Hand-over note, customer visit

The customer supplies small cleaning appliances to a large household-goods manufacturer, which reopens the price every year. It wants a corded window cleaning robot, held to upright glass by suction, that wets and wipes the pane. Users want to clean the outside of upper-floor windows without leaning out.

What we agreed:

- 50,000 a year. Works cost at most €45 with remote control, without adapter, cord and rope. They expect to give away 3% a year, so hand fitting and single-source specials will hurt them.
- At most 260 x 260 mm and 90 mm high, measured off the glass with everything hanging out. At most 1.5 kg dry.
- 24 V DC, 80 W. Their adapter has a 5.5 x 2.1 mm barrel plug with an M8 x 0.75 lock ring.
- Framed and frameless panes. It must climb at 60 mm/s or more with a full tank, turn back at a bare edge, and wipe to within 3 mm of a straight frame.
- At least 50 ml of water a filling, delivered whichever way up the robot is.
- Cloths come off for washing without tools. They swell and wear, so it must drive equally well with a cloth 0.8 mm thicker or thinner than new.
- If the mains fails, it stays where it is for 20 minutes and sounds an alarm. No button on it may make it let go.
- Their 4 mm safety rope is tied on at the works. It must hold after a 2 m fall; count on 500 N.
- People pull it off the glass by hand: 60 N on each handhold.
- Used in air up to 35 °C, with dirty water running down the pane.

Processes and suppliers are ours to choose. They want a first layout before their next price round.

## Design

**What holds it, and what moves it**

With 60 ml of water the robot weighs about 1.41 kg, or 14 N. I allow 12 N for the drag of a wet cloth, so climbing takes 26 N. The suction must press something grippy to the glass while the cloth slides.

Two turning round cloths would be the simplest drive. Within 260 mm each could be 130 mm across, but the wet cloth that must slide to clean would also have to grip to climb. I separate the jobs: two soft-backed tracks drive, and a square cloth round them wipes and seals.

The fan holds 3 kPa. Over the 30,300 mm² within the seal that gives 91 N.

**A cloth that may change thickness**

If the cloth were fixed to the chassis, a swollen one would lift the treads off the glass. So it hangs on a separate plate that slides on four posts, 1 mm up and 1.5 mm down. An EPDM diaphragm closes the gap to the chassis.

Four springs of 0.6 mm wire, shortened from 24 to 14 mm, press the plate down with about 3.2 N each; suction on the plate itself adds an estimated 5 N to the cloth. The four edge probes take another 4.7 N. The treads keep 91 − 12.7 − 4.7 = about 74 N, so climbing needs a friction of 26/74 = 0.35.

The cloth is 232 mm square with an opening of 165 x 114 mm for tracks and air intake. It sticks to hook tape and peels off. Four 3 mm pegs on the plate centre it.

**Tracks that don't creep when the power goes**

Each track is a bought T5 belt, 16 mm wide with 50 teeth and a 3 mm soft backing, on two 28-tooth acetal wheels. Its fixed centres are 55.1 mm apart, 0.1 mm over nominal. That saves a tensioner, at the price of a belt that may run slightly tight or slack. The tension that belt and shell tolerances leave has to be worked out before the centres are fixed.

A spur gearbox would need a brake to hold the robot in a mains failure. A motor lying across the robot would also reach from the track's hood to the fan's wire guards before it had any gears. I lay the motor along the track and use a single-start worm on 60 teeth, then 12:40 spur gears, 200:1 in all.

- Motor: 6 mN m x 200 x 0.39 efficiency = 0.47 N m at 30 rpm.
- Pull: 0.47 N m at a pitch radius of 22.3 mm gives 21 N a track, 42 N together, against 26 N.
- Speed: 28 teeth x 5 mm x 0.5 turns a second = 70 mm/s.
- A turn on the spot needs an estimated 0.6 N m a track for a moment; the drive's peak is 1.1 N m.

The worm has a pitch diameter of 7 mm, so its lead is 0.5/7 = 0.071 of its circumference. At a friction of 0.09 the 20° teeth resist with 0.096, so it locks with a third in hand. At 6 mm the lead would be 0.083, which locks too, though not by much. A 683 ball bearing takes its thrust both ways. The worm is brass on an acetal wheel. The output gear is glass-filled nylon, because it drives the axle directly by its flats.

There are no encoders. A gyroscope gives heading, and a rise in motor current tells of a frame.

**Fan under a low roof**

A 62 mm impeller at 27,000 rpm has a tip speed of 88 m/s, enough for about 5 kPa. The 2 kPa in hand covers leaks. Impeller and shroud are PA6-GF30, welded together on a brass hub.

The fan must draw from inside the cloth's opening, and its motor must fit under the raised arch. It therefore stands 25 mm behind the centre and blows out through the rear skirt. Low vanes on the impeller's back draw air through the handholds and past the motor.

**Finding a bare edge**

A pressure sensor alone would notice an edge only once air leaks in. So each corner has a sprung foot that drops 3 mm past the glass and clears an optical switch. Driving forward, a foot has dropped fully with the edge 94 mm from the centre. The cloth's opening starts at 57 mm, which leaves 37 mm, or half a second. Sideways only about 12 mm is left, so the controller must turn with care near an edge.

A free roller round each foot's sleeve stands 1.5 mm beyond the cloth and runs along frames.

**Water without a pump**

A pump would add a motor, hoses and valves. Two ultrasonic mesh discs at 1.5 W each need only wet wicks and a driver circuit each. A felt along the tank's rear wall feeds both wicks whichever end is down, and a membrane lets air in. A stiff strip clamps the discs' silicone boots to the tank.

**Rope and handholds**

On a rope of 4 kN/m, a 2 m fall gives about 480 N. The rope is tied round a 5 mm steel pin held in the chassis below and the cover above. The cover takes about four fifths: 400 N on 5 x 7.6 mm between the chamfers is about 11 MPa in ABS. The pin itself sees at most 400 N x 7.2 mm / 12.3 mm³ = 234 MPa, which drawn stainless steel bears.

The two handholds are 66 x 13 mm pockets in the arch's slopes, front and rear, so that one hand can pinch the robot.

**Mouldings for 50,000 a year**

Cover, chassis, plate, tank, fan casing and track shells are moulded ABS, mostly with 2 mm walls and drafted to leave a plain two-part mould. Slides remain where nothing else works: the rope slot, the exhaust louvres, the tank's outlets, the track shells' upright screw holes and the sleeve's barbs. One outer track shell serves both sides. Cloth, tape and gaskets are die-cut. Belts, motors, bearings, bushes, dowel pins and screws are bought, mostly to standards.

**Power and wiring**

The adapter feeds a 24 V bus. A 14.8 V, 800 mAh pack takes over for fan, controller and alarm, through a step-up converter. The power button stops tracks and mist, never the fan.

Long leads lie in clips beside the tracks. Track motors and mist discs have different plug series, because with those leads swapped neither would run. The button's and edge sensors' sockets are alike. Clipping in the rear sensors' leads first doesn't prevent a swap: front and rear sockets lie 9.5 mm apart, and a swap would mislead the robot at an edge. One of each pair needs another plug series before release.

**Building and opening it**

The fan and the track units, greased inside, are built on the bench. The drive wheel is pressed on while the gear case is still open and an anvil can reach the axle. Fan, tracks, sleeves, tank, board and battery go into the chassis from above; the corners' rollers, springs and feet come from below.

The plate goes on blind: its tapered rib finds a flared slot in the seal and is pressed home against the plate's stop. The cover's leads are long enough to lay it aside. Its six screws are reached through the plate once the cloth is off.

**Check against the brief**

- Size: met; 235 x 235 mm over the rollers, 79.5 mm high with the feet hanging.
- Mass: estimated at 1.35 kg; to be weighed.
- 24 V, 80 W: 78 W with fan, tracks and mist at rated power. Charging pauses at full fan power. At full speed a hard turn would exceed 80 W for a moment, so the controller slows the tracks to 11 W together. With 65 W for the fan, 3 W for mist and 0.5 W for the electronics that makes 79.5 W. The fan keeps its power, because suction holds the robot up. Met as a running rating only; the turn is to be tested.
- Adapter plug: met; a 5.5 x 2.1 mm socket, with 2.7 mm of M8 x 0.75 thread above its nut for the lock ring.
- Speed: 70 mm/s by calculation. Grip on wet, dirty glass is to be tested; it is the assumption I trust least.
- Bare edges: to be tested.
- Frame: met at 1.5 mm on a straight frame, and under 2 mm with the plate's sideways play. A cloth stuck on more than 1 mm off centre would use up the rest, so the pegs on the plate centre it to 0.2 mm by holes in the cloth. The cloth is cut back 27 mm at each corner for the rollers, so window corners stay unwiped.
- Water: met, about 60 ml. Delivery in every attitude is to be tested.
- Cloth thickness: met, +1 and −1.5 mm of travel.
- Mains failure: to be tested; 11.8 Wh x 0.9 / 22 W gives 29 minutes at 2.4 kPa with a new pack, and 23 with one aged to 80%. At 650 mAh an aged pack would give about 19, which is too few. The pack's replacement age is to be tested. The 800 mAh may come at a higher price, and whether cells of this size hold that much and still carry the fan's current is to be checked. The worm's locking under vibration is to be tested too.
- Alarm, and a button that can't release it: both are the controller's task; to be tested.
- Rope, 500 N: calculated; to be tested in the mouldings.
- Handholds, 60 N: missed as drawn, and to be tested once they have ribs. The thin insert is a weak spot, and the fan's rotor runs only about 1.6 mm from the arch's step. Both need ribs, the step's beside the rotor and low enough to let the insert past when it is fitted. Their size has to be worked out: at 60 N the insert must hold and the step stay clear of the rotor.
- 35 °C: to be tested.
- Dirty water: not shown. The handholds' vents and the rope slot are open to it, and the fan draws in what passes the cloth. A splash test must settle whether the vents need baffles and the board a coating.
- €45: not costed. The belt without tensioner, the missing encoders and pump, the shared shell and the moulded ABS serve it. Hand work (13 plugs on the main board, a balanced impeller) and specials (the backed belt, the fan motor) count against it; they have to be costed, and second sources found.

**Still open**

The model that follows lacks the handholds' ribs and the edge sensors' second plug series, and release waits for both. Its main board has only sockets and the pressure sensor; buzzer, gyroscope and converters still have to be placed.

design.py (build123d, millimetres) builds the pieces and their assembly, and ends with product, the parts list, where each made piece names the folder of its shop programs. Its other words: bodies: what moves as one, the first standing still; joins: how the copies of a body hold; joints: a tree, each at 0 in the pose drawn; holds_by: the pair that keeps a setting, or hand, or load; loose: taken away before the rest moves; lifted: off the floor for this move; stops: copies that meet at the end of a range; couples: gears, screws, belts and cables; followers: pushed along until they touch; rolls: how it runs on the floor; springs: their two ends; cables: drawn only; order: each copy with the way it comes from, and how far; show: about six seconds of the product at work; along: threaded on before the wire is fixed; beside: lies by the product; bends: pressed aside as the other moves; yearly: how many are made in a year; spec: the ratings, loads, sizes and flows of such a product; drives: what moves each axis. Part 1 of 3:

FILE: design.py
"""Window cleaning robot: a suction fan, two worm-driven tracks, four corner probes and twin mist nozzles."""

import functools
import math

from build123d import *


# Mouldings and their screws
WALL = 2
DRAFT, CASE_DRAFT = 1, 0.7
BOSS_D, PILOT_D, PILOT_DEEP, CLEAR_D = 6.6, 2.3, 10, 3.2  # for 2.9 thread-forming screws
SMALL_BOSS_D, SMALL_PILOT_D, SMALL_CLEAR_D = 5, 1.75, 2.5  # for 2.2 thread-forming screws

# Cover
DECK_HALF, DECK_R, DECK_Z, DECK_EDGE = 115, 10, 45, 1.2
SKIRT_Z, SKIRT_DRAFT = 17, 2
CROWN_Z, CROWN_HALF = 76, 60
SHOULDER_MID, SHOULDER_Z = (91, 65), 53.5
SCOOP_R, SCOOP_FOOT, STEP_Z, SLOPE = 258, 47, 53, 53
SCOOP_Y = SCOOP_FOOT + SCOOP_R
NOTCH_LOW, NOTCH_HIGH, NOTCH_Z = 48, 28, 31.5  # the rear skirt has the same notch
ROPE_SLOT, ROPE_Z = (11, 4.5), 43
WINDOW_X, WINDOW_SIZE, WINDOW_R, WINDOW_T = -39.5, (25, 36), 3, 1.2
LAMP_X, LAMP_YS, RECEIVER_Y, RECEIVER_SIZE = -47, (13, 5.5, -2), -10, (7, 8)
BUTTON_X, BUTTON_D = 35, 20
PLUG_AT, PLUG_D, PLUG_SEAT_Z, TAB_W, TAB_REACH = (58, -88.5), 24, 43.5, 10, 17
INLET_AT, INLET_D = (-63, 86), 8  # on the rear deck
COVER_SCREWS = [(x, s * y) for x, y in ((-100, 79), (100, 79), (-60, 101)) for s in (-1, 1)]
COVER_BOSS_Z = 33
FILLER_FLOOR, FILLER_GASKET, FILLER_GAP = 1.5, (25, 3), 2
FILLER_SEAT_Z = PLUG_SEAT_Z - FILLER_FLOOR - FILLER_GAP
ROOF_CLIPS, ROOF_CLIP_Z, CLIP_SLOT = [(0, -9), (-80, -17)], 60, 3.6

# Handle inserts
HANDLE_HALF, HANDLE_TOP_HALF, HANDLE_LOW, HANDLE_HIGH, HANDLE_BEND = 66.5, 38, 55, 72.8, (56, 67.6)
GRIP_W, GRIP_H, GRIP_Z, GRIP_LIP, GRIP_LIP_Y, GRIP_BACK_Y = 66, 13, 64.4, 2.2, -32.5, -25
GRIP_BLEND = 1
HANDLE_T, HANDLE_FLANGE, VENT_Z = 2.4, 1.8, 64.2
ROTOR_RELIEF = (24, 1)  # width and depth by which the lower flange is cut back over the fan's rotor
HANDLE_SCREWS, HANDLE_TAB_Z, HANDLE_TAB_T = [(-11, -16.5), (11, -16.5)], 68, 2

# Boards under the crown
BOARD_T, BOARD_R, PANEL_Z, ROOF_Z = 1.6, 1.5, 68, CROWN_Z - 1.1 * WALL
SWITCH_H, PLUNGER_H, SWITCH_TRAVEL, STEM_GAP = 3.5, 5, 0.25, 0.4
BUTTON_TRAVEL, CUSHION_T = STEM_GAP + SWITCH_TRAVEL, 5
LIGHT_BOARD, BUTTON_BOARD = (42, 34), (40, 20)
LIGHT_SCREWS, BUTTON_SCREWS = [(-17, 0), (17, 0)], [(-16, 0), (16, 0)]
LIGHT_SOCKET, BUTTON_SOCKET = (10.5, 0), (-9, 0)

# Pad and pad plate
PAD_HALF, PAD_T, PAD_RELIEF, PAD_OPENING = 116, 8, 27, (165, 114)
PAD_PEGS, PAD_PEG_D, PAD_PEG_TIP, PAD_PEG_PLAY = [(-102, 0), (102, 0), (0, -90), (0, 90)], 3, 5, 0.2  # on the plate, to centre the pad
TAPE_T = 1
PLATE_HALF, PLATE_Z = 114.6, PAD_T + TAPE_T
PLATE_DROP, PLATE_LIFT, ACCESS_D = 1.5, 1, 7
PLATE_POSTS, POST_D, TOWER_D = [(x, y) for x in (-104, 104) for y in (-63.5, 63.5)], 6, 13
PLATE_SPRING_D, PLATE_SPRING_WIRE, PLATE_SPRING_COILS, PLATE_SPRING_FREE = 8.6, 0.6, 7, 24
SEAL_LINE, SEAL_R, SEAL_RIB_AT, SEAL_RIB, SEAL_WEB = (185, 166), 22, 4.7, (1.2, 2.2), 0.9
SEAL_LEAD, SEAL_MOUTH = 0.7, (2, 1.1)  # the taper on the plate's rib; width and depth of the flare that finds it

# Chassis
CHASSIS_HALF, FLOOR_Z = 113.6, 16
FLOOR_TOP = FLOOR_Z + WALL
TRAY, TRAY_R = (172, 124), 6
TRAY_TOP = PLATE_Z + WALL
BOSS_Z, MAIN_Z, LOUVRE_Z = 25, 25.6, 24.6
RIB_X, KEEL_Y, KEEL_DEEP = 36, -14.5, 5
GASKET_T, GASKET_GAP = 1.5, 1
PLATE_RIM, POST_TOP, PLATE_SPRING_FITTED = FLOOR_Z - PLATE_LIFT, BOSS_Z + WALL + PLATE_DROP, BOSS_Z - TRAY_TOP
BATTERY, BATTERY_X = (15, 102, 29), 99
BATTERY_PAD_T = 3
ROPE_PIN_X, ROPE_PIN_Z, ROPE_PIN_D, ROPE_PIN_LONG, ROPE_BOSS_D, ROPE_GAP = -105, 19.5, 5, 35, 9, 5.5
CLIP_X, CLIP_YS, HARNESS_CLIP = 88, (-40, 0, 40), (-97, -46)
TAP_AT, TUBE_D, TUBE_BORE, TUBE_LONG = (0, -42), 5, 2.8, 11

# Corner units
CORNER, ROLLER_D, ROLLER_Z = 105.5, 24, 5.3
FOOT_D, FOOT_H = 23, 4
FOOT_RAMP = (4, 3.2)  # lifts a dropped foot back over the pane's edge
SLEEVE_D, SLEEVE_BORE, SLEEVE_Z, BARB_Z, FOOT_HUB_Z = 12, 9, 5, 6.8, 11
PROBE_D, PROBE_Z, PROBE_TOP, PROBE_HEAD, PROBE_GROOVE = 4, 2, 38, (7, 1.5), (3.2, 0.65)
PROBE_DROP, PROBE_LIFT = 3, SLEEVE_Z - FOOT_H
GUIDE_Z, SENSOR_Z, SENSOR_SCREW, SENSOR_PEG = 28, 34.5, (13, 0), (7, 0)
SLEEVE_SCREWS = [(10, -10), (10, 10)]
SPRING_D, SPRING_WIRE, SPRING_COILS, SPRING_FREE, SPRING_FITTED = 6.6, 0.4, 8, 24, BOSS_Z - FOOT_HUB_Z

# Tracks: X along the track from its middle, Y up from the axles, Z along the axles
TRACK_X, AXLE_Z = 67.5, 26
BELT_W, BELT_PITCH, WHEEL_TEETH, SPAN_TEETH, BELT_TOOTH, BELT_GROOVE = 16, 5, 28, 11, (2.65, 1.2), (3.3, 1.95)  # T5 to DIN 7721
BELT_PULL = 0.1  # the axles stand so much wider than the belt's own centres, which keeps it taut
AXLE_X = (SPAN_TEETH * BELT_PITCH + BELT_PULL) / 2
WHEEL_R, WHEEL_HALF, FLANGE_R, HUB_HALF, SEAT_HALF, CORE_T = 21.85, 8.3, 23.5, 9.5, 3.9, 1
WHEEL_DRAFT = 0.5
HOOD_R, HOOD_RISE, HOOD_HALF, HOOD_FOOT = 29, 3, 12.5, TRAY_TOP + GASKET_GAP - AXLE_Z
HOOD_SCREWS = [(0, -9), (0, 13)]
EAR_X, EAR_Z, EAR_T = 65.5, 7.5, 2.5
HANGER_X, HANGER_Z, HANGER_DEEP = 12, -18.2, 7.5
TRACK_OPENING = (2 * (HOOD_HALF - WALL), 2 * (AXLE_X + HOOD_R - WALL))
AXLE_D, AXLE_FLAT, JOURNAL_D, AXLE_ENDS, RUNNING_PLAY = 6, 2, 4, (-21.6, 12.4), 0.05
BUSH_Z, IDLER_PIN_HALF = 9.7, 12.4

# Reducer, 200:1
SPUR_M, PINION_TEETH, GEAR_TEETH, SPUR_SHIFT, PINION_BACKLASH = 0.6, 12, 40, 0.3, 0.06
WORM_M, WORM_WHEEL_TEETH, WORM_PITCH_D, WORM_BACKLASH = 0.5, 60, 7, 0.04
SPUR_CENTRES, GEAR_ANGLE = SPUR_M * (PINION_TEETH + GEAR_TEETH) / 2, 18
GEAR_PIN_AT = (-AXLE_X + SPUR_CENTRES * math.cos(math.radians(GEAR_ANGLE)), SPUR_CENTRES * math.sin(math.radians(GEAR_ANGLE)))
MOTOR_Y = GEAR_PIN_AT[1] + (WORM_M * WORM_WHEEL_TEETH + WORM_PITCH_D) / 2
GEAR_Z, GEAR_W, CASE_Z, WORM_WHEEL_W, CASE_WALL, GEAR_COVER_H = -13.9, 7.8, -24.5, 4, 1.7, 5.8
PINION_ENDS, PINION_BORE, PINION_SPIGOT, GEAR_FLOAT = (-27, GEAR_Z), 3.07, 5.8, 0.15
MOTOR_X, MOTOR_D, MOTOR_FLATS, MOTOR_LONG, MOTOR_BOSS_D, MOTOR_SHAFT = 4, 24.2, 18.3, 30.5, 6.2, (2, 10)
WORM_LEAD, WORM_D, WORM_ROOT_D = math.pi * WORM_M, WORM_PITCH_D + 2 * WORM_M, WORM_PITCH_D - 2.5 * WORM_M
WORM_HALF, WORM_SHANK_D, WORM_END, WORM_BORE, WORM_GAP = 5, 4.6, 14.5, (1.95, 9), 0.36
WORM_NECK_D, WORM_SHOULDER, WORM_TIP = 4.2, 9, 13.5
WORM_BEARING, WORM_CLIP, WORM_GROOVE_W = (3, 7, 3), (1.9, 4.5, 0.5), 0.55  # ball bearing 683 and DIN 6799 1.9: bore, outside, width
GEAR_COVER_SCREWS = [(-44, 0), (-34, 14.7), (-1.7, 31.3), (39.3, 13)]

# Fan, about its own axis
FAN_Y, FAN_Z, VOLUTE_TOP = 25, FLOOR_TOP + GASKET_GAP, 31  # the motor's rotor stays clear of the arch's rear step under a hand
LID_TOP, FAN_MOTOR_Z = VOLUTE_TOP + WALL, 37
GRILLE_R, GRILLE_HOLE_D, GRILLE_RINGS, GRILLE_STEP = 30, 2.6, 6, 4.6
IMPELLER_D, EYE_D, BLADES, SHROUD_Z, BLADE_Z, IMPELLER_TOP = 62, 24, 9, 22, 23.2, 30.2
VOLUTE_RADII, DUCT_END, DUCT_LEFT, TONGUE = (33.5, 36, 39), 110.5 - FAN_Y, -8, 20
FAN_SCREWS = [(-30.5, 28.6), (-23.5, -35.6), (26.5, -35.6), (45, 60), (-1.5, 60)]
FAN_EAR_WAYS = (-45, 55, 125, 180, 35)
BACK_VANES, BALANCE_LAND, COOLING_HOLES = (12, 26, 1), (2.5, 0.5), (6, 3.5, 9.5)  # from, to, high; wide, high; number, size, radius
FAN_JOURNAL_D = 4
FAN_SHAFT_D, FAN_HUB_D, FAN_HUB_BORE, FAN_HUB_ENDS, FAN_HUB_GROOVE = 3, 6, 2.98, (22.7, 30.5), (5, 1.5, 26)
GUARD_X, GUARD_TOP = 25, 50
FAN_ROTOR_D, FAN_MOTOR_SCREWS = 36, [(0, 21.5), (-19.5, -12.5), (19.5, -12.5)]

# Spray
NOZZLE_X, NOZZLE_Z, NOZZLE_D, STRIP_FACE = 15.5, 28.5, 5.4, 114.8
DISC_D, BOOT_D, BOOT_T, WICK_D, WICK_LONG = 20, 22, 4.6, 8, 32
FEED_FELT, BREATHER_AT = (112, 17.5, 4), (38, -86)
TANK_X, TANK_Y, TANK_TOP, TANK_T, NECK_D = (-46, 72), (-107.5, -71.5), 38.5, 1.8, 14  # holds 60 ml
TANK_SCREWS = [(TANK_X[0] - 5, -89.5), (TANK_X[1] + 5, -89.5)]
WICK_SADDLES = [(x, y) for x in (-NOZZLE_X, NOZZLE_X) for y in (TANK_Y[0] + 8, TANK_Y[1] - 9)]
STRIP_HALF, STRIP_SCREW_X, STRIP_SCREW_SEAT, STRIP_BACK, STRIP_FRONT = 50, 37.5, 109.5, 111.1, 112.8
STRIP_TOP, STRIP_FLANGE = 42.6, (13, 1.3, 42)

# Main board
MAIN_HALF, MAIN_WING, MAIN_Y, MAIN_WING_Y = 34, 52, (-69, -15), -50
MAIN_SCREWS = [(s * 29.5, y) for s in (-1, 1) for y in (-64.8, -19.5)]
SOCKETS = {"inlet": (-18.5, -64.5), "battery": (17.2, -64.5), "fan": (2.5, -20.3), "left motor": (-29.5, -27.5), "right motor": (29.5, -27.5),
           "left mist": (-6, -64.5), "right mist": (5, -64.5), "lights": (-16.5, -19), "button": (16, -19),
           "front left": (-44.5, -64.5), "rear left": (-44.5, -55), "front right": (44.5, -64.5), "rear right": (44.5, -55)}

# JST connectors: pitch, length beyond the end pins, depth, height, and height with the plug
SERIES = {"PH": (2, 3.9, 4.5, 6, 8), "XH": (2.5, 4.9, 5.75, 7, 9.8), "VH": (3.96, 3.9, 8.5, 9.4, 16.5)}
HEADER_WALL, HEADER_FLOOR, HEADER_OFFSET, KEY_W, PLUG_GRIP, VH_HOLE_D = 0.6, 1.5, 0.55, 2, 0.02, 1.7
SOCKET_KINDS = {"XH2": ["left mist", "right mist"], "XH4": ["inlet"], "XH5": ["battery"], "VH4": ["fan"], "PH2": ["left motor", "right motor"],
                "PH3": ["button", "front left", "rear left", "front right", "rear right"], "PH6": ["lights"]}

# Remote control
REMOTE_AT, REMOTE = (-145.5, 42.5), (22, 110, 9)

UP, DOWN, FRONT, REAR, RIGHT, LEFT = (0, 0, 1), (0, 0, -1), (0, -1, 0), (0, 1, 0), (1, 0, 0), (-1, 0, 0)


def level(z):
    return Plane.XY.offset(z)


def facing_front(y):
    """An upright plane at y, whose sketch has the product's x and z, and which extrudes toward the front."""
    return Plane.XZ.offset(-y)


def drafted(amount, angle=DRAFT, mode=Mode.ADD, normal=UP):
    """Extrudes the open sketch, with its sides leaning in by the draft."""
    way = Vector(normal) * math.copysign(1, amount)
    for solid in extrude(amount=amount, mode=Mode.PRIVATE).solids():
        start = solid.faces().sort_by(Axis((0, 0, 0), way))[0].center()
        sides = [face for face in solid.faces() if abs(face.normal_at().dot(way)) < 0.5]
        add(solid.draft(sides, Plane(start, z_dir=way), angle), mode=mode)


def posts(points, d, root, tip, angle=DRAFT, mode=Mode.ADD):
    """Round bosses or wells, d across at the tip and drafted from the root."""
    high = abs(tip - root)
    planes = [Plane((x, y, root), z_dir=(0, 0, tip - root)) for x, y in points]
    add([Solid.make_cone(d / 2 + high * math.tan(math.radians(angle)), d / 2, high, plane) for plane in planes], mode=mode)


def holes(points, d, mouth, end, lead_in=0.0):
    """Straight holes from mouth to end, with a lead-in chamfer."""
    planes = [Plane((x, y, mouth), z_dir=(0, 0, end - mouth)) for x, y in points]
    add([Solid.make_cylinder(d / 2, abs(end - mouth), plane) for plane in planes], mode=Mode.SUBTRACT)
    if lead_in:
        add([Solid.make_cone(d / 2 + lead_in, d / 2, lead_in, plane) for plane in planes], mode=Mode.SUBTRACT)


def pilots(points, d, mouth, end):
    """Drafted holes for thread-forming screws, d across at half their depth, with a lead-in."""
    half = abs(end - mouth) * math.tan(math.radians(CASE_DRAFT))
    posts(points, d - half, mouth, end, CASE_DRAFT, Mode.SUBTRACT)
    posts(points, d, mouth, mouth + math.copysign(d / 6, end - mouth), 45, Mode.SUBTRACT)


def span(x0, x1, y0, y1, radius=0.0, mode=Mode.ADD):
    """A rectangle between its edges, in the open sketch."""
    with Locations(((x0 + x1) / 2, (y0 + y1) / 2)):
        if radius:
            RectangleRounded(abs(x1 - x0), abs(y1 - y0), radius, mode=mode)
        else:
            Rectangle(abs(x1 - x0), abs(y1 - y0), mode=mode)


def outline(*points, mode=Mode.ADD):
    """A polygon in the open sketch, drawn either way round."""
    area = sum(a[0] * b[1] - a[1] * b[0] for a, b in zip(points, points[1:] + points[:1]))
    Polygon(*(points if area > 0 else points[::-1]), align=None, mode=mode)


def turned(*points):
    """The solid of a profile of (radius, z) turned about Z."""
    with BuildPart() as part:
        with BuildSketch(Plane.XZ):
            outline(*points)
        revolve(axis=Axis.Z)
    return part.part


def polar(radius, angle):
    return radius * math.cos(math.radians(angle)), radius * math.sin(math.radians(angle))


def shifted(points, dx, dy):
    return [(x + dx, y + dy) for x, y in points]


def flatted(d, flat, mode=Mode.ADD):
    """A round section with two flats, in the open sketch."""
    with BuildSketch() as section:
        Circle(d / 2)
        span(-d, d, -flat, flat, mode=Mode.INTERSECT)
    add(section.sketch, mode=mode)


CORNERS = [Rot(0, 0, turn) * Location((-CORNER, -CORNER, 0), (0, 0, 45)) for turn in (0, 90, 180, 270)]
TRACK_SCREWS = [(side * TRACK_X + dx, y) for side in (1, -1) for dx in (-EAR_Z, EAR_Z) for y in (-EAR_X, EAR_X)]
TRAY_SCREWS = [(side * (TRACK_X + HANGER_Z), HANGER_X) for side in (1, -1)]


# ---------------------------------------------------------------- cover

def skirt_half(z):
    return DECK_HALF + (DECK_Z - z) * math.tan(math.radians(SKIRT_DRAFT))


@functools.cache
def scoop(inset=0.0, side=-1):
    """What hollows the arch's front or rear: an upright step and a slope, turned about a far axis."""
    foot, lean, top = side * SCOOP_FOOT, math.tan(math.radians(SKIRT_DRAFT)), CROWN_Z + 8
    step = foot - side * (STEP_Z - DECK_Z) * lean
    with BuildPart() as part:
        with BuildSketch(Plane.YZ) as profile:
            outline((foot + side * 20 * lean, DECK_Z - 20), (step, STEP_Z), (step - side * (top - STEP_Z) / math.tan(math.radians(SLOPE)), top), (side * 110, top), (side * 110, DECK_Z - 20))
            if inset:
                offset(amount=inset, kind=Kind.INTERSECTION)
            fillet(profile.vertices().sort_by_distance((step, STEP_Z, 0))[0], max(1.5 - inset, 0.5))
        revolve(axis=Axis((0, side * SCOOP_Y, 0), (0, 0, 1)))
    return part.part.rotate(Axis((0, side * SCOOP_Y, 0), (0, 0, 1)), 180)


def arch(inset=0.0):
    """The raised centre: a flat crown between convex shoulders, hollowed at front and rear."""
    low = DECK_Z - 10
    with BuildPart() as part:
        with BuildSketch(facing_front(0)) as profile:
            with BuildLine():
                Polyline((0, low), (skirt_half(low), low), (skirt_half(SHOULDER_Z), SHOULDER_Z))
                ThreePointArc((skirt_half(SHOULDER_Z), SHOULDER_Z), SHOULDER_MID, (CROWN_HALF, CROWN_Z))
                Polyline((CROWN_HALF, CROWN_Z), (0, CROWN_Z), (0, low))
            make_face()
            mirror(about=Plane.YZ)
            if inset:
                offset(amount=-inset, kind=Kind.INTERSECTION)
            rows = profile.vertices().filter_by(lambda v: abs(v.X) > 1).group_by(Axis.Y)
            fillet(rows[1], 3.5 - inset)
            fillet(rows[2], 8 - inset)
        extrude(amount=85, both=True)
        add([scoop(inset, side) for side in (-1, 1)], mode=Mode.SUBTRACT)
        if not inset:
            across = lambda e: e.bounding_box().size.Y > 55
            sides = [f for f in part.faces() if f.bounding_box().size.Y > 55 and f.center().Z > low + 1]
            fillet([e for f in sides for e in f.edges() if not across(e) and e.center().Z > low + 1], DECK_EDGE)
    return part.part


def skin(inset=0.0):
    """The cover's outside, or with an inset the room within it."""
    half = skirt_half(SKIRT_Z)
    with BuildPart() as part:
        with BuildSketch(level(SKIRT_Z)):
            RectangleRounded(2 * (half - inset), 2 * (half - inset), DECK_R + half - DECK_HALF - inset)
        drafted(DECK_Z - inset - SKIRT_Z, SKIRT_DRAFT)
        fillet(part.edges().group_by(Axis.Z)[-1], max(DECK_EDGE - inset, 0.5))
        add(arch(1.1 * inset))
    return part.part


def handle_outline(grow=0.0):
    """The black panel, seen from the front."""
    with BuildSketch() as sketch:
        with BuildLine():
            Polyline((0, HANDLE_LOW), (HANDLE_HALF, HANDLE_LOW), (HANDLE_HALF, HANDLE_LOW + 2.5))
            ThreePointArc((HANDLE_HALF, HANDLE_LOW + 2.5), HANDLE_BEND, (HANDLE_TOP_HALF, HANDLE_HIGH))
            Polyline((HANDLE_TOP_HALF, HANDLE_HIGH), (0, HANDLE_HIGH), (0, HANDLE_LOW))
        make_face()
        mirror(about=Plane.YZ)
        if grow:
            offset(amount=grow, kind=Kind.INTERSECTION)
        fillet(sketch.vertices().filter_by(lambda v: abs(v.X) > 1).group_by(Axis.Y)[0], 1 + grow)
    return sketch.sketch


def notch_outline(grow=0.0, low=SKIRT_Z):
    run = (NOTCH_LOW - NOTCH_HIGH) / (NOTCH_Z - SKIRT_Z)
    top = NOTCH_Z + grow
    half = lambda z: NOTCH_HIGH + (NOTCH_Z - z) * run + grow * math.hypot(1, run)
    outline((-half(low), low), (half(low), low), (half(top), top), (-half(top), top))


def plug_outline(grow=0.0):
    with BuildSketch() as sketch:
        Circle(PLUG_D / 2 + grow)
        span(-TAB_W / 2 - grow, TAB_W / 2 + grow, 0, TAB_REACH + grow, 2 + grow)
    return sketch.sketch


def make_cover():
    roof, deck, rope_seat = CROWN_Z - WALL, DECK_Z - WALL, ROPE_Z + ROPE_GAP / 2
    handle_screws = HANDLE_SCREWS + [(-x, -y) for x, y in HANDLE_SCREWS]
    panel_screws = shifted(LIGHT_SCREWS, WINDOW_X, 0) + shifted(BUTTON_SCREWS, BUTTON_X, 0)
    with BuildPart() as part:
        add(skin())
        add(skin(WALL), mode=Mode.SUBTRACT)
        # Openings in skirt and slopes
        with BuildSketch(facing_front(0)):
            add(handle_outline())
            notch_outline(low=SKIRT_Z - 1)
        extrude(amount=120, both=True, mode=Mode.SUBTRACT)
        with BuildSketch(Plane.YZ.offset(-120)):
            with Locations((0, ROPE_Z)):
                SlotOverall(*ROPE_SLOT)
        extrude(amount=10, mode=Mode.SUBTRACT)
        # Seats of window, button, fill plug and inlet
        with BuildSketch(level(CROWN_Z)):
            with Locations((WINDOW_X, 0)):
                RectangleRounded(WINDOW_SIZE[0] + 0.3, WINDOW_SIZE[1] + 0.3, WINDOW_R + 0.15)
        extrude(amount=-WINDOW_T, mode=Mode.SUBTRACT)
        with BuildSketch(level(CROWN_Z)):
            span(LAMP_X - 4, LAMP_X + 4, RECEIVER_Y - 4.5, LAMP_YS[0] + 2.5, 1)
        extrude(amount=-4, mode=Mode.SUBTRACT)
        holes([(BUTTON_X, 0)], BUTTON_D + 0.5, CROWN_Z, roof - 1, 0.5)
        with BuildSketch(level(deck + 0.5)):
            with Locations(PLUG_AT):
                add(plug_outline(2.5))
        extrude(amount=PLUG_SEAT_Z - FILLER_FLOOR - deck - 0.5)
        with BuildSketch(level(DECK_Z)):
            with Locations(PLUG_AT):
                add(plug_outline(0.9))
        extrude(amount=PLUG_SEAT_Z - DECK_Z, mode=Mode.SUBTRACT)
        holes([PLUG_AT], NECK_D + 4.6, DECK_Z, deck - 3)
        holes([INLET_AT], INLET_D + 0.2, DECK_Z, deck - 1)
        # Reliefs over the track hoods, bosses and ribs inside
        with BuildSketch(*[Plane.YZ.offset(side * TRACK_X) for side in (-1, 1)]):
            with Locations((0, AXLE_Z)):
                add(hood_outline(HOOD_R + 0.6))
        extrude(amount=HOOD_HALF + 0.6, both=True, mode=Mode.SUBTRACT)
        posts(COVER_SCREWS, BOSS_D, deck, COVER_BOSS_Z)
        pilots(COVER_SCREWS, PILOT_D, COVER_BOSS_Z, deck + 0.4)
        posts(handle_screws, SMALL_BOSS_D, roof, HANDLE_TAB_Z)
        pilots(handle_screws, SMALL_PILOT_D, HANDLE_TAB_Z, roof + 0.4)
        posts(panel_screws, SMALL_BOSS_D, roof, PANEL_Z)
        pilots(panel_screws, SMALL_PILOT_D, PANEL_Z, roof + 0.4)
        with BuildPart(mode=Mode.PRIVATE) as ribs:
            # The rope pin's upper seat takes four fifths of a fall; webs tie it to skirt and shoulder
            posts([(ROPE_PIN_X, 0)], ROPE_BOSS_D, CROWN_Z, rope_seat, 0.5)
            with BuildSketch(level(rope_seat)):
                span(-DECK_HALF - 1, ROPE_PIN_X + 20, -0.7, 0.7)
                span(ROPE_PIN_X - 0.7, ROPE_PIN_X + 0.7, -16, 16)
            drafted(CROWN_Z - rope_seat, -0.5)
            with BuildSketch(level(ROOF_CLIP_Z)):  # clips for the leads of lamps and button
                with Locations(*ROOF_CLIPS), GridLocations(0, CLIP_SLOT + 1.2, 1, 2):
                    Rectangle(5, 1.1)
            drafted(CROWN_Z - ROOF_CLIP_Z, -0.5)
            with BuildSketch(level(CROWN_Z)):
                with Locations((BATTERY_X, -28), (BATTERY_X, 28)):
                    Rectangle(14, 1.7)
            drafted(FLOOR_TOP + BATTERY[2] + 2 - CROWN_Z, 0.5)
            add(arch(WALL / 2), mode=Mode.INTERSECT)
        add(ribs.part)
        holes([(ROPE_PIN_X, 0)], ROPE_PIN_D + 0.2, rope_seat, ROPE_PIN_Z + ROPE_PIN_LONG + 0.5, 0.6)
    return part.part


def slope_sheet(outer, inner):
    """A sheet that follows the front slope, between two depths under its surface."""
    with BuildPart() as part:
        add(scoop(inner))
        add(scoop(outer), mode=Mode.SUBTRACT)
    return part.part


def make_handle_insert():
    mouth, skin_t = -46, 1.6
    steps = [(GRIP_W, GRIP_H, GRIP_Z, GRIP_LIP_Y), (GRIP_W - GRIP_LIP, GRIP_H - GRIP_LIP - 0.1, GRIP_Z - GRIP_LIP / 2 + 0.05, GRIP_BACK_Y)]
    with BuildPart(mode=Mode.PRIVATE) as flange:  # bears on the cover's inside
        with BuildSketch(facing_front(0)):
            add(handle_outline(HANDLE_FLANGE))
            add(handle_outline(-HANDLE_FLANGE / 2), mode=Mode.SUBTRACT)
            span(-HANDLE_HALF, HANDLE_HALF, HANDLE_BEND[1], CROWN_Z, mode=Mode.SUBTRACT)
            span(-ROTOR_RELIEF[0] / 2, ROTOR_RELIEF[0] / 2, DECK_Z, HANDLE_LOW - HANDLE_FLANGE + ROTOR_RELIEF[1], mode=Mode.SUBTRACT)
        extrude(amount=70)
        add(slope_sheet(HANDLE_T - 0.1, HANDLE_T + 1.1), mode=Mode.INTERSECT)
    with BuildPart(mode=Mode.PRIVATE) as cup:
        for width, high, z, back in steps:
            with BuildSketch(facing_front(mouth)):
                with Locations((0, z)):
                    SlotOverall(width + 2 * skin_t, high + 2 * skin_t)
            drafted(mouth - back - skin_t, normal=FRONT)
        add(scoop(1), mode=Mode.SUBTRACT)
    with BuildPart() as part:
        with BuildSketch(facing_front(0)):
            add(handle_outline(-0.15))
        extrude(amount=70)
        add(slope_sheet(0, HANDLE_T), mode=Mode.INTERSECT)
        add([flange.part, cup.part])
        for width, high, z, back in steps:
            with BuildSketch(facing_front(mouth)):
                with Locations((0, z)):
                    SlotOverall(width, high)
            drafted(mouth - back, mode=Mode.SUBTRACT, normal=FRONT)
        fillet(part.faces().filter_by(GeomType.CONE).sort_by(SortBy.AREA)[-1].inner_wires().edges(), GRIP_BLEND)
        # Slots that let the cooling air in and the buzzer's sound out
        with BuildSketch(facing_front(GRIP_BACK_Y)):
            with Locations((0, VENT_Z)), GridLocations(10.5, 0, 5, 1):
                SlotOverall(8.5, 2.4)
        extrude(amount=-WALL, mode=Mode.SUBTRACT)
        # Forked tabs for the screws
        for x, y in HANDLE_SCREWS:
            with BuildSketch(facing_front(GRIP_BACK_Y + 1)):
                span(x - 6, x + 6, HANDLE_TAB_Z - HANDLE_TAB_T - 0.07, HANDLE_TAB_Z + 0.07)
            drafted(GRIP_BACK_Y + 1 - y - 3, 0.5, normal=FRONT)
        with BuildSketch(level(HANDLE_TAB_Z + 1)):
            with Locations(*shifted(HANDLE_SCREWS, 0, 3)):
                SlotCenterToCenter(6, SMALL_CLEAR_D, rotation=90)
        extrude(amount=-4, mode=Mode.SUBTRACT)
    return part.part


def make_window():
    with BuildPart() as part:
        with BuildSketch():
            RectangleRounded(*WINDOW_SIZE, WINDOW_R)
            with Locations(*[(LAMP_X - WINDOW_X, y) for y in LAMP_YS]):
                Circle(1.7, mode=Mode.SUBTRACT)
            with Locations((LAMP_X - WINDOW_X, RECEIVER_Y)):
                RectangleRounded(RECEIVER_SIZE[0] + 0.4, RECEIVER_SIZE[1] + 0.4, 0.5, mode=Mode.SUBTRACT)
        extrude(amount=WINDOW_T)
    return part.part


def make_button():
    top, r, stem = CROWN_Z + 0.4, BUTTON_D / 2, PANEL_Z + PLUNGER_H + STEM_GAP
    with BuildPart() as part:
        with BuildSketch(Plane.XZ) as profile:
            outline((0, top), (r - 0.05, top), (r, ROOF_Z), (r + 1.4, ROOF_Z), (r + 1.4, ROOF_Z - 1.2), (r - 1.4, ROOF_Z - 1.2), (r - 1.5, top - 1.5), (1.3, top - 1.5), (1.2, stem), (0, stem))
            fillet([profile.vertices().sort_by_distance((x, z, 0))[0] for x, z in ((r, top), (r - 1.5, top - 1.5), (1.3, top - 1.5))], 0.5)
        revolve(axis=Axis.Z)
    return part.part


def make_button_cushion():
    """Holds the button up, clear of the switch"""
    with BuildSketch() as sketch:
        Circle(5.5)
        Circle(2, mode=Mode.SUBTRACT)
    return die_cut(sketch.sketch, CUSHION_T)


def make_filler_gasket():
    """Closed-cell foam round the tank's neck, squeezed by a third under the cover: spilt water stays outside"""
    with BuildSketch() as sketch:
        Circle(FILLER_GASKET[0] / 2)
        Circle(NECK_D / 2 + 2.1, mode=Mode.SUBTRACT)
    return die_cut(sketch.sketch, FILLER_GASKET[1])


def make_fill_plug():
    r, top = NECK_D / 2, DECK_Z + 0.6
    with BuildPart() as part:
        with BuildSketch(level(PLUG_SEAT_Z)):
            add(plug_outline())
        extrude(amount=top - PLUG_SEAT_Z)
        fillet(part.edges().group_by(Axis.Z)[-1], 0.5)
        # Hollow stopper with a sealing bead
        add(turned((r - 2, PLUG_SEAT_Z), (r, PLUG_SEAT_Z), (r, 42), (r + 0.3, 41.5), (r + 0.3, 40), (r - 0.6, 38), (r - 1.8, 38)))
    return part.part


# ---------------------------------------------------------------- chassis and pad

def relieved_square(half, tip):
    """The outline of pad and plate, cut back round the corner rollers."""
    with BuildSketch() as sketch:
        Rectangle(2 * half, 2 * half)
        with GridLocations(2 * PAD_HALF, 2 * PAD_HALF, 2, 2):
            relief = PAD_RELIEF + PLATE_HALF - min(half, PLATE_HALF)
            RectangleRounded(2 * relief, 2 * relief, relief - 11, mode=Mode.SUBTRACT)
        fillet(sketch.vertices().filter_by(lambda v: max(abs(v.X), abs(v.Y)) > half - 0.01), tip)
    return sketch.sketch


def tray_outline(grow, mode=Mode.ADD):
    RectangleRounded(TRAY[0] + 2 * grow, TRAY[1] + 2 * grow, TRAY_R + grow, mode=mode)


def pad_sketch():
    with BuildSketch() as sketch:
        add(relieved_square(PAD_HALF, 4))
        RectangleRounded(*PAD_OPENING, 3, mode=Mode.SUBTRACT)
        with Locations(*PAD_PEGS):
            Circle(PAD_PEG_D / 2 + PAD_PEG_PLAY, mode=Mode.SUBTRACT)
    return sketch.sketch


def hook_tape_sketch():
    with BuildSketch() as sketch:
        add(relieved_square(PLATE_HALF - 0.2, 3))
        tray_outline(1, Mode.SUBTRACT)
        with Locations(*COVER_SCREWS):
            Circle(ACCESS_D / 2, mode=Mode.SUBTRACT)
        with Locations(*PAD_PEGS):
            Circle(PAD_PEG_D / 2 + PAD_PEG_PLAY, mode=Mode.SUBTRACT)
    return sketch.sketch


def track_gasket_sketch():
    with BuildSketch() as sketch:
        RectangleRounded(TRACK_OPENING[0] + 8, TRACK_OPENING[1] + 8, 2)
        RectangleRounded(*TRACK_OPENING, 0.5, mode=Mode.SUBTRACT)
    return sketch.sketch


def fan_gasket_sketch():
    with BuildSketch() as sketch:
        Circle(GRILLE_R + 3.5)
        Circle(GRILLE_R - 1.5, mode=Mode.SUBTRACT)
    return sketch.sketch


def battery_pad_sketch():
    with BuildSketch() as sketch:
        RectangleRounded(BATTERY[0] - 1, 70, 2)
    return sketch.sketch


def die_cut(sketch, thickness):
    with BuildPart() as part:
        with BuildSketch():
            add(sketch)
        extrude(amount=thickness)
    return part.part


def make_pad():
    return die_cut(pad_sketch(), PAD_T)


def make_hook_tape():
    return die_cut(hook_tape_sketch(), TAPE_T)


def make_track_gasket():
    return die_cut(track_gasket_sketch(), GASKET_T)


def make_fan_gasket():
    return die_cut(fan_gasket_sketch(), GASKET_T)


def make_battery_pad():
    return die_cut(battery_pad_sketch(), BATTERY_PAD_T)


def seal_line(grow, mode=Mode.ADD):
    return RectangleRounded(SEAL_LINE[0] + 2 * grow, SEAL_LINE[1] + 2 * grow, SEAL_R + grow, mode=mode)


def seal_rib(grow, root, way, lead=0.0):
    """A rib for one rim of the plate's seal, standing up (1) or down (-1), with a tapered lead on its tip."""
    with BuildPart() as rib:
        with BuildSketch(level(root)):
            seal_line(grow + SEAL_RIB[0] / 2)
            seal_line(grow - SEAL_RIB[0] / 2, Mode.SUBTRACT)
        extrude(amount=way * (SEAL_RIB[1] + lead))
        if lead:
            tip = rib.faces().sort_by(Axis((0, 0, 0), (0, 0, way)))[-1]
            chamfer(tip.edges(), lead / 2, lead, reference=tip)
    return rib.part


def make_plate_seal():
    """A diaphragm of 40 Shore A. Its inner rim is glued over the chassis's rib, its outer rim grips the plate's, and the fold between lets the plate float.
    The outer rim is as high as the plate's own, so the chassis presses it home when the plate is pushed to its stop"""
    (thick, high), mid, wall = SEAL_RIB, (FLOOR_Z + TRAY_TOP) / 2 + 0.2, 1
    half, line = thick / 2 + wall, SEAL_LINE[0] / 2
    (mouth, flare), inner, outer, loose, tight = SEAL_MOUTH, line - SEAL_RIB_AT, line + SEAL_RIB_AT, thick + 0.04, thick - 0.5
    with BuildSketch(mode=Mode.PRIVATE) as path:
        seal_line(0)
    with BuildPart() as part:
        with BuildSketch(Plane.XZ):
            with BuildLine(mode=Mode.PRIVATE) as fold:
                ThreePointArc((inner + half - 0.2, mid), (line, mid - 1.2), (outer - half + 0.2, mid))
            SlotArc(fold.wire(), SEAL_WEB)
            span(inner - half, inner + half, FLOOR_Z, FLOOR_Z - high - 1.1)
            span(inner - loose / 2, inner + loose / 2, FLOOR_Z, FLOOR_Z - high, mode=Mode.SUBTRACT)
            span(outer - half, outer + half, TRAY_TOP, PLATE_RIM)
            span(outer - tight / 2, outer + tight / 2, TRAY_TOP, TRAY_TOP + high + SEAL_LEAD, mode=Mode.SUBTRACT)
            outline((outer - mouth / 2, TRAY_TOP), (outer + mouth / 2, TRAY_TOP), (outer + tight / 2, TRAY_TOP + flare), (outer - tight / 2, TRAY_TOP + flare), mode=Mode.SUBTRACT)
        sweep(path=path.wire())
    return part.part


def make_pad_plate():
    with BuildPart() as part:
        with BuildSketch(level(PLATE_RIM)):
            add(relieved_square(PLATE_HALF, 3))
        drafted(PLATE_Z - PLATE_RIM)
        with BuildSketch(level(PLATE_RIM)):
            add(relieved_square(PLATE_HALF - 1.8, 1.2))
        drafted(TRAY_TOP - PLATE_RIM, mode=Mode.SUBTRACT)
        with BuildSketch(level(PLATE_Z)):
            tray_outline(1)
        extrude(amount=WALL, mode=Mode.SUBTRACT)
        # Ribs, and the posts that guide it and carry its springs
        add(seal_rib(SEAL_RIB_AT, TRAY_TOP, 1, SEAL_LEAD))
        with BuildSketch(level(TRAY_TOP)):
            for side in (-1, 1):
                for x in (-72, -24, 24, 72):
                    span(x - 0.7, x + 0.7, side * (SEAL_LINE[1] / 2 + 8), side * (PLATE_HALF - 1))
                for y in (-22, 22):
                    span(side * (SEAL_LINE[0] / 2 + 8), side * (PLATE_HALF - 1), y - 0.7, y + 0.7)
        drafted(PLATE_RIM - 0.4 - TRAY_TOP)
        posts(PLATE_POSTS, POST_D, TRAY_TOP, POST_TOP, 0.6)
        pilots(PLATE_POSTS, PILOT_D, POST_TOP, POST_TOP - PILOT_DEEP - 0.5)
        posts(PLATE_POSTS, 2.8, PLATE_Z, POST_TOP - PILOT_DEEP - 2, mode=Mode.SUBTRACT)
        # The cover's screws are reached through the plate
        holes(COVER_SCREWS, ACCESS_D, PLATE_Z, TRAY_TOP)
        # Pegs that centre the pad; they stay clear of the glass even with the pad off
        posts(PAD_PEGS, PAD_PEG_D, PLATE_Z, PAD_PEG_TIP)
    return part.part


def coil(d, wire, long):
    with BuildPart() as part:
        with BuildSketch():
            Circle(d / 2)
            Circle(d / 2 - wire, mode=Mode.SUBTRACT)
        extrude(amount=long)
    return part.part


def make_plate_spring():
    return coil(PLATE_SPRING_D, PLATE_SPRING_WIRE, PLATE_SPRING_FITTED)


def at_corners(points):
    return [tuple((place * Location((x, y, 0))).position)[:2] for place in CORNERS for x, y in points]


def louvres():
    with BuildSketch() as sketch:
        with Locations((0, LOUVRE_Z)), GridLocations(19, 3.8, 4, 3):
            SlotOverall(17, 2)
    return sketch.sketch


def make_chassis():
    fan_screws, fan_seat = shifted(FAN_SCREWS, 0, FAN_Y), VOLUTE_TOP - WALL
    in_tray = lambda points: [p for p in points if abs(p[0]) < TRAY[0] / 2 and abs(p[1]) < TRAY[1] / 2]
    on_floor = lambda points: [p for p in points if p not in in_tray(points)]
    edge, run, rope_seat = CHASSIS_HALF - 0.2, 88, ROPE_Z - ROPE_GAP / 2
    with BuildPart() as part:
        with BuildSketch(level(FLOOR_Z)):
            RectangleRounded(2 * CHASSIS_HALF, 2 * CHASSIS_HALF, 8.6)
            span(-STRIP_HALF - 0.5, STRIP_HALF + 0.5, -120, STRIP_FLANGE[0] - STRIP_BACK + 0.5, mode=Mode.SUBTRACT)
            with Locations(*at_corners([(0, 0)])):
                Circle(SLEEVE_D / 2 + 0.8, mode=Mode.SUBTRACT)
        extrude(amount=WALL)
        # Suction tray with the track openings and the fan's seat
        with BuildSketch(level(FLOOR_Z)):
            tray_outline(0)
        drafted(PLATE_Z - FLOOR_Z)
        with BuildSketch(level(FLOOR_TOP)):
            tray_outline(-WALL + 0.1)
        drafted(TRAY_TOP - FLOOR_TOP, mode=Mode.SUBTRACT)
        with BuildSketch(level(PLATE_Z)):
            with GridLocations(2 * TRACK_X, 0, 2, 1):
                RectangleRounded(*TRACK_OPENING, 0.5)
        extrude(amount=WALL, mode=Mode.SUBTRACT)
        posts([(0, FAN_Y)], 2 * GRILLE_R + 3.6, TRAY_TOP, FLOOR_TOP)
        posts([(0, FAN_Y)], 2 * GRILLE_R - 0.2, FLOOR_TOP, TRAY_TOP, mode=Mode.SUBTRACT)
        # Ribs, keels and two screws into the hoods carry the suction, 107 N on the tray
        with BuildSketch(level(TRAY_TOP)):
            with GridLocations(2 * RIB_X, 0, 2, 1):
                Rectangle(1.4, TRAY[1] - WALL)
        drafted(FLOOR_TOP - TRAY_TOP, CASE_DRAFT)
        with BuildSketch(level(PLATE_Z)):
            keel = TRACK_X - TRACK_OPENING[0] / 2 - 0.9
            with GridLocations(2 * keel, 0, 2, 1):
                Rectangle(1.6, PAD_OPENING[1] - 4)
            span(-keel, keel, KEEL_Y - 0.8, KEEL_Y + 0.8)
        drafted(-KEEL_DEEP)
        posts(TRAY_SCREWS, BOSS_D, TRAY_TOP, TRAY_TOP + GASKET_GAP + 0.05)
        holes(TRAY_SCREWS, CLEAR_D, PLATE_Z, FLOOR_Z)
        # Rim, exhaust wall and cable clips
        with BuildSketch(level(FLOOR_TOP)):
            for side in (-1, 1):
                span(side * (edge - 1.6), side * edge, -run, run)
                span(side * (STRIP_HALF + 3), side * run, 1.6 - edge, -edge)
                with Locations(*[(side * CLIP_X + dx, y) for y in CLIP_YS for dx in (-2.6, 2.6) if side < 0 or dx < 0]):
                    Rectangle(1.4, 5)
            span(-run, run, edge - 1.6, edge)
            with Locations(HARNESS_CLIP), GridLocations(CLIP_SLOT + 1.4, 0, 2, 1):
                Rectangle(1.4, 5)
        drafted(6)
        with BuildSketch(level(FLOOR_TOP)):
            span(-STRIP_HALF, STRIP_HALF, edge - 2.1, edge + 0.1)
        drafted(NOTCH_Z + 2 - FLOOR_TOP, 0.8)
        with BuildSketch(facing_front(edge + 1)):
            add(louvres())
        extrude(amount=4, mode=Mode.SUBTRACT)
        # Battery cradle
        with BuildSketch(level(FLOOR_TOP)):
            with Locations((BATTERY_X, 0)):
                RectangleRounded(BATTERY[0] + 3.8, BATTERY[1] + 3.8, 2.5)
        drafted(12, 0.6)
        with BuildSketch(level(FLOOR_TOP + 12)):
            with Locations((BATTERY_X, 0)):
                RectangleRounded(BATTERY[0] + 0.6, BATTERY[1] + 0.6, 1)
        drafted(-12, 0.6, Mode.SUBTRACT)
        # Rope anchor: the pin is pressed in at the floor's level; ribs carry the rope, and a wall turns it back out
        with BuildSketch(level(FLOOR_TOP)):
            with Locations((ROPE_PIN_X, 0)):
                Circle(9.2)
            span(-120, ROPE_PIN_X - 2.5, -10, 10, mode=Mode.SUBTRACT)
        drafted(ROPE_Z + ROPE_SLOT[1] / 2 - FLOOR_TOP, 0.6)
        posts([(ROPE_PIN_X, 0)], 14.2, ROPE_Z + ROPE_SLOT[1] / 2, FLOOR_TOP, 0.6, Mode.SUBTRACT)
        posts([(ROPE_PIN_X, 0)], ROPE_BOSS_D, FLOOR_TOP, rope_seat, 0.6)
        with BuildSketch(level(FLOOR_TOP)):
            span(0.8 - edge, ROPE_PIN_X + 8, -0.9, 0.9)
            span(ROPE_PIN_X - 0.9, ROPE_PIN_X + 0.9, -8, 8)
        drafted(rope_seat - FLOOR_TOP, 0.6)
        posts([(ROPE_PIN_X, 0)], ROPE_PIN_D + 0.15, rope_seat, ROPE_PIN_Z + 8, 0.6, Mode.SUBTRACT)
        posts([(ROPE_PIN_X, 0)], ROPE_PIN_D + 0.4, rope_seat, rope_seat - 0.4, 45, Mode.SUBTRACT)
        holes([(ROPE_PIN_X, 0)], ROPE_PIN_D - 0.08, ROPE_PIN_Z + 8, ROPE_PIN_Z, 0.1)
        # Towers for the pad plate's springs and posts, and the rib for its seal
        posts(PLATE_POSTS, TOWER_D, FLOOR_TOP, BOSS_Z + WALL)
        posts(PLATE_POSTS, PLATE_SPRING_D + 0.7, FLOOR_Z, BOSS_Z, mode=Mode.SUBTRACT)
        holes(PLATE_POSTS, POST_D + 0.7, BOSS_Z, BOSS_Z + WALL, 0.3)
        add(seal_rib(-SEAL_RIB_AT, FLOOR_Z, -1))
        # Screw bosses
        posts(TRACK_SCREWS, BOSS_D, FLOOR_TOP, BOSS_Z)
        pilots(TRACK_SCREWS, PILOT_D, BOSS_Z, FLOOR_Z + 1)
        posts(on_floor(MAIN_SCREWS), BOSS_D, FLOOR_TOP, MAIN_Z)
        pilots(on_floor(MAIN_SCREWS), PILOT_D, MAIN_Z, FLOOR_Z + 1)
        for points, root, tip in ((in_tray(MAIN_SCREWS), TRAY_TOP, MAIN_Z), (in_tray(fan_screws), TRAY_TOP, fan_seat), (on_floor(fan_screws), FLOOR_TOP, fan_seat), (TANK_SCREWS, FLOOR_TOP, TANK_TOP)):
            posts(points, BOSS_D, root, tip, 0.6)
            pilots(points, PILOT_D, tip, tip - PILOT_DEEP)
            posts(points, CLEAR_D, root - WALL, tip - PILOT_DEEP - 1.5, mode=Mode.SUBTRACT)
        posts(at_corners(SLEEVE_SCREWS), SMALL_BOSS_D, FLOOR_TOP, BOSS_Z)
        pilots(at_corners(SLEEVE_SCREWS), SMALL_PILOT_D, BOSS_Z, FLOOR_TOP)
        posts(COVER_SCREWS, 9.8, FLOOR_TOP, COVER_BOSS_Z + 1.2)
        posts(COVER_SCREWS, 6.2, FLOOR_Z, COVER_BOSS_Z - WALL, mode=Mode.SUBTRACT)
        posts(COVER_SCREWS, BOSS_D + 0.3, COVER_BOSS_Z + 1.2, COVER_BOSS_Z, 15, Mode.SUBTRACT)
        holes(COVER_SCREWS, CLEAR_D, FLOOR_Z, COVER_BOSS_Z)
        # Pressure tap and intake grille
        posts([TAP_AT], 3.2, TRAY_TOP, TRAY_TOP + 4)
        holes([TAP_AT], 1.4, PLATE_Z, TRAY_TOP + 4)
        grille = [polar(ring * GRILLE_STEP, 60 * k / ring) for ring in range(1, GRILLE_RINGS + 1) for k in range(6 * ring)]
        holes(shifted([(0, 0), *grille], 0, FAN_Y), GRILLE_HOLE_D, PLATE_Z, TRAY_TOP)
    return part.part

def make_pressure_tube():
    with BuildPart() as part:
        with BuildSketch():
            Circle(TUBE_D / 2)
            Circle(TUBE_BORE / 2, mode=Mode.SUBTRACT)
        extrude(amount=TUBE_LONG)
    return part.part


# ---------------------------------------------------------------- corner units

def make_sleeve():
    r, bore, top = SLEEVE_D / 2, SLEEVE_BORE / 2, BOSS_Z + WALL
    with BuildPart() as part:
        with BuildSketch(level(BOSS_Z)):
            Circle(r + 0.7)
            with Locations(*SLEEVE_SCREWS, SENSOR_SCREW):
                Circle(3.2)
            outline((0, -r), *SLEEVE_SCREWS[:1], SENSOR_SCREW, *SLEEVE_SCREWS[1:], (0, r))
            span(7.5, 12.5, SLEEVE_SCREWS[0][1], SLEEVE_SCREWS[1][1])
        extrude(amount=WALL)
        add(turned((0, SLEEVE_Z), (r - 0.1, SLEEVE_Z), (r + 0.5, BARB_Z - 0.5), (r + 0.5, BARB_Z), (r, BARB_Z), (r, FLOOR_Z), (r + 0.6, FLOOR_Z), (r + 0.6, BOSS_Z), (0, BOSS_Z)))
        posts([(0, 0)], SLEEVE_BORE - 0.35, SLEEVE_Z, BOSS_Z, 0.5, Mode.SUBTRACT)
        with BuildSketch(facing_front(0)):  # slits that let the barbs spring in
            outline((-2.2, SLEEVE_Z), (2.2, SLEEVE_Z), (2, FLOOR_Z - 1), (-2, FLOOR_Z - 1))
        extrude(amount=r + 1, both=True, mode=Mode.SUBTRACT)
        posts([(0, 0)], 7, top, GUIDE_Z)
        holes([(0, 0)], PROBE_D + 0.2, BOSS_Z, GUIDE_Z, 0.3)
        holes(SLEEVE_SCREWS, SMALL_CLEAR_D, BOSS_Z, top)
        posts([SENSOR_SCREW], SMALL_BOSS_D, top, SENSOR_Z)
        pilots([SENSOR_SCREW], SMALL_PILOT_D, SENSOR_Z, top)
        posts([SENSOR_PEG], 2.8, top, SENSOR_Z)
        posts([SENSOR_PEG], 1.5, SENSOR_Z, SENSOR_Z + 1.5)
    return part.part


def make_roller():
    r, bore, top, hub = ROLLER_D / 2, SLEEVE_D / 2 + 0.15, FLOOR_Z - 0.25, BARB_Z + 0.2
    with BuildPart() as part:
        with BuildSketch(Plane.XZ) as profile:
            outline((r, ROLLER_Z), (r - 0.15, top), (bore + 0.5, top), (bore, top - 0.5), (bore + 0.08, hub), (bore + 1.6, hub), (bore + 1.7, top - 1.8), (r - 1.9, top - 1.8), (r - 1.75, ROLLER_Z))
            fillet(profile.vertices().sort_by_distance((r, top, 0))[0], 0.8)
            fillet([profile.vertices().sort_by_distance((x, top - 1.8, 0))[0] for x in (bore + 1.7, r - 1.9)], 0.5)
        revolve(axis=Axis.Z)
    return part.part


def probe_profile():
    r, (head, high) = PROBE_D / 2, PROBE_HEAD
    return [(0, PROBE_Z), (head / 2 - 0.3, PROBE_Z), (head / 2, PROBE_Z + 0.3), (head / 2, PROBE_Z + high - 0.3), (head / 2 - 0.3, PROBE_Z + high), (r + 0.3, PROBE_Z + high), (r, PROBE_Z + high + 0.3), (r, PROBE_TOP - 0.4), (r - 0.4, PROBE_TOP), (0, PROBE_TOP)]


def make_probe_pin():
    groove_d, groove_w = PROBE_GROOVE
    with BuildPart() as part:
        add(turned(*probe_profile()))
        with BuildSketch(level(GUIDE_Z + PROBE_DROP)):  # for a DIN 6799 3.2 clip
            Circle(PROBE_D)
            Circle(groove_d / 2, mode=Mode.SUBTRACT)
        extrude(amount=groove_w, mode=Mode.SUBTRACT)
    return part.part


def make_foot():
    r, hub, (run, rise) = FOOT_D / 2, SLEEVE_BORE / 2 - 0.25, FOOT_RAMP
    with BuildPart() as part:
        with BuildSketch(Plane.XZ) as profile:
            outline((0, 0), (r - run, 0), (r - 0.02, rise), (r, FOOT_H), (r - 2, FOOT_H), (r - run - 0.6, WALL), (6, WALL), (5.9, FOOT_H), (hub + 0.06, FOOT_H), (hub, FOOT_HUB_Z - 0.4), (hub - 0.4, FOOT_HUB_Z), (0, FOOT_HUB_Z))
            fillet(profile.vertices().sort_by_distance((r - run, 0, 0))[0], 3)
        revolve(axis=Axis.Z)
        add(turned(*probe_profile()), mode=Mode.SUBTRACT)
    return part.part


def make_probe_spring():
    return coil(SPRING_D, SPRING_WIRE, SPRING_FITTED)


# ---------------------------------------------------------------- tracks

def belt_places():
    """A frame at each belt tooth, on the wheels' tip circle, with Y outward."""
    half = WHEEL_TEETH // 2
    run = [Location((AXLE_X - 2 * AXLE_X * k / SPAN_TEETH, WHEEL_R)) for k in range(SPAN_TEETH)]
    run += [Location((-AXLE_X, 0), 180 * k / half) * Location((0, WHEEL_R)) for k in range(half)]
    return run + [Location((0, 0), 180) * place for place in run]


def belt_loop(radius, mode=Mode.ADD):
    SlotCenterToCenter(2 * AXLE_X, 2 * radius, mode=mode)


def make_belt_core():
    root, high = BELT_TOOTH
    half = lambda y: root / 2 + y * math.tan(math.radians(20))
    with BuildPart() as part:
        with BuildSketch():
            belt_loop(WHEEL_R + CORE_T)
            belt_loop(WHEEL_R, Mode.SUBTRACT)
            with Locations(*belt_places()):
                outline((-half(-high), -high), (half(-high), -high), (half(0.2), 0.2), (-half(0.2), 0.2))
        extrude(amount=BELT_W / 2, both=True)
    return part.part


def make_belt_tread():
    """The belt's soft backing."""
    with BuildPart() as part:
        with BuildSketch():
            belt_loop(AXLE_Z)
            belt_loop(WHEEL_R + CORE_T, Mode.SUBTRACT)
        extrude(amount=BELT_W / 2, both=True)
    return part.part


def track_wheel(hub_d):
    """A toothed rim on a web with eight ribs, flanged on its -Z side. The drafted tips have the T5 size under the belt's middle."""
    (mouth, deep), rim = BELT_GROOVE, WHEEL_R - 3.7
    half = lambda x: mouth / 2 + x * math.tan(math.radians(25))
    with BuildPart() as part:
        with BuildSketch(level(-WHEEL_HALF)):
            Circle(WHEEL_R + WHEEL_HALF * math.tan(math.radians(WHEEL_DRAFT)))
            with PolarLocations(WHEEL_R, WHEEL_TEETH):
                outline((-deep, -half(-deep)), (0.5, -half(0.5)), (0.5, half(0.5)), (-deep, half(-deep)), mode=Mode.SUBTRACT)
        drafted(2 * WHEEL_HALF, WHEEL_DRAFT)
        with BuildSketch(level(-HUB_HALF)):
            Circle(FLANGE_R)
        extrude(amount=HUB_HALF - WHEEL_HALF)
        for way, face in ((1, -HUB_HALF), (-1, WHEEL_HALF)):
            with BuildSketch(level(face)):
                Circle(rim)
                Circle(hub_d / 2, mode=Mode.SUBTRACT)
                with PolarLocations(rim / 2, 8):
                    Rectangle(rim + 1, 1.1, mode=Mode.SUBTRACT)
            drafted(-face - way * 0.9, 0.6, Mode.SUBTRACT)
        posts([(0, 0)], hub_d - 0.1, WHEEL_HALF, HUB_HALF)
    return part.part


def make_drive_wheel():
    with BuildPart() as part:
        add(track_wheel(AXLE_D + 4))
        with BuildSketch():
            flatted(AXLE_D - RUNNING_PLAY - 0.08, AXLE_FLAT - 0.03)
        extrude(amount=SEAT_HALF, both=True, mode=Mode.SUBTRACT)
        for way in (-1, 1):  # the bore opens out on both sides of its seat
            with BuildSketch(level(way * HUB_HALF)):
                flatted(AXLE_D + 0.3, AXLE_FLAT + 0.15)
            drafted(way * (SEAT_HALF - HUB_HALF), mode=Mode.SUBTRACT)
    return part.part


def make_idler_wheel():
    with BuildPart() as part:
        add(track_wheel(JOURNAL_D + 4))
        holes([(0, 0)], JOURNAL_D - RUNNING_PLAY - 0.08, -SEAT_HALF, SEAT_HALF)
        for way in (-1, 1):
            posts([(0, 0)], JOURNAL_D + 0.1, way * HUB_HALF, way * SEAT_HALF, mode=Mode.SUBTRACT)
    return part.part


def make_idler_pin():
    """Ground under size to run in its two bushes."""
    return dowel(JOURNAL_D - RUNNING_PLAY, 2 * IDLER_PIN_HALF)


def make_drive_axle():
    r, journal, (start, end) = (AXLE_D - RUNNING_PLAY) / 2, (JOURNAL_D - RUNNING_PLAY) / 2, AXLE_ENDS
    with BuildPart() as part:
        add(turned((0, start), (r - 0.4, start), (r, start + 0.4), (r, HUB_HALF - 0.4), (r - 0.4, HUB_HALF), (journal, HUB_HALF), (journal, end - 0.4), (journal - 0.4, end), (0, end)))
        with BuildSketch(Plane.YZ):
            for way in (-1, 1):
                span(way * AXLE_FLAT, way * AXLE_D, start, GEAR_Z)
                span(way * AXLE_FLAT, way * AXLE_D, -HUB_HALF, end)
        extrude(amount=AXLE_D, both=True, mode=Mode.SUBTRACT)
    return part.part


def gear_outline(module, teeth, shift=0.0, backlash=0.1, first=0.0):
    """Involute teeth of 20 degrees with round roots; the first tooth's middle lies at the angle given."""
    pressure, pitch = math.radians(20), module * teeth / 2
    base, tip, root = pitch * math.cos(pressure), pitch + module * (1 + shift), pitch - module * (1.25 - shift)
    involute = lambda a: math.tan(a) - a
    thick = module * (math.pi / 2 + 2 * shift * math.tan(pressure)) - backlash
    half = lambda r: math.degrees(thick / (2 * pitch) + involute(pressure) - involute(math.acos(min(base / r, 1))))
    foot = root + 0.25 * module
    radii, step, edges = (foot, (foot + tip) / 2, tip), 360 / teeth, []
    for k in range(teeth):
        middle = first + k * step
        up, down = [polar(r, middle - half(r)) for r in radii], [polar(r, middle + half(r)) for r in radii[::-1]]
        edges += [Edge.make_three_point_arc(*up), Edge.make_line(up[-1], down[0]), Edge.make_three_point_arc(*down),
                  Edge.make_three_point_arc(down[-1], polar(root, middle + step / 2), polar(foot, middle + step - half(foot)))]
    return Face(Wire(edges))


def make_output_gear():
    with BuildPart() as part:
        with BuildSketch(level(GEAR_Z)):
            add(gear_outline(SPUR_M, GEAR_TEETH, -SPUR_SHIFT, 0.08))
            flatted(AXLE_D - RUNNING_PLAY - 0.06, AXLE_FLAT - 0.03, Mode.SUBTRACT)
        extrude(amount=-GEAR_W)
        for face, way in ((GEAR_Z, -1), (GEAR_Z - GEAR_W, 1)):
            with BuildSketch(level(face)):
                Circle(9)
                Circle(5.2, mode=Mode.SUBTRACT)
            extrude(amount=way * 2.8, mode=Mode.SUBTRACT)
    return part.part


def make_pinion():
    """Brass, with a knurled spigot that the worm wheel is moulded on."""
    (start, end), shoulder = PINION_ENDS, CASE_Z + WORM_WHEEL_W / 2
    with BuildPart() as part:
        with BuildSketch(level(shoulder)):
            add(gear_outline(SPUR_M, PINION_TEETH, SPUR_SHIFT, PINION_BACKLASH, 180 / PINION_TEETH))
        extrude(amount=end - shoulder)
        with BuildSketch(level(shoulder)):
            Circle(PINION_SPIGOT / 2)
        extrude(amount=start - shoulder)
        holes([(0, 0)], PINION_BORE, start, end, 0.3)
    return part.part


def worm_wheel_on(rim):
    """The worm wheel's web and hub within a rim."""
    top, bottom = CASE_Z + WORM_WHEEL_W / 2, CASE_Z - WORM_WHEEL_W / 2
    with BuildPart() as part:
        add(rim)
        with BuildSketch(level(bottom)):
            Circle(12.4)
            Circle(PINION_SPIGOT / 2 + 2.2, mode=Mode.SUBTRACT)
        extrude(amount=1.8, mode=Mode.SUBTRACT)
        holes([(0, 0)], PINION_SPIGOT, bottom, top)
    return part.part
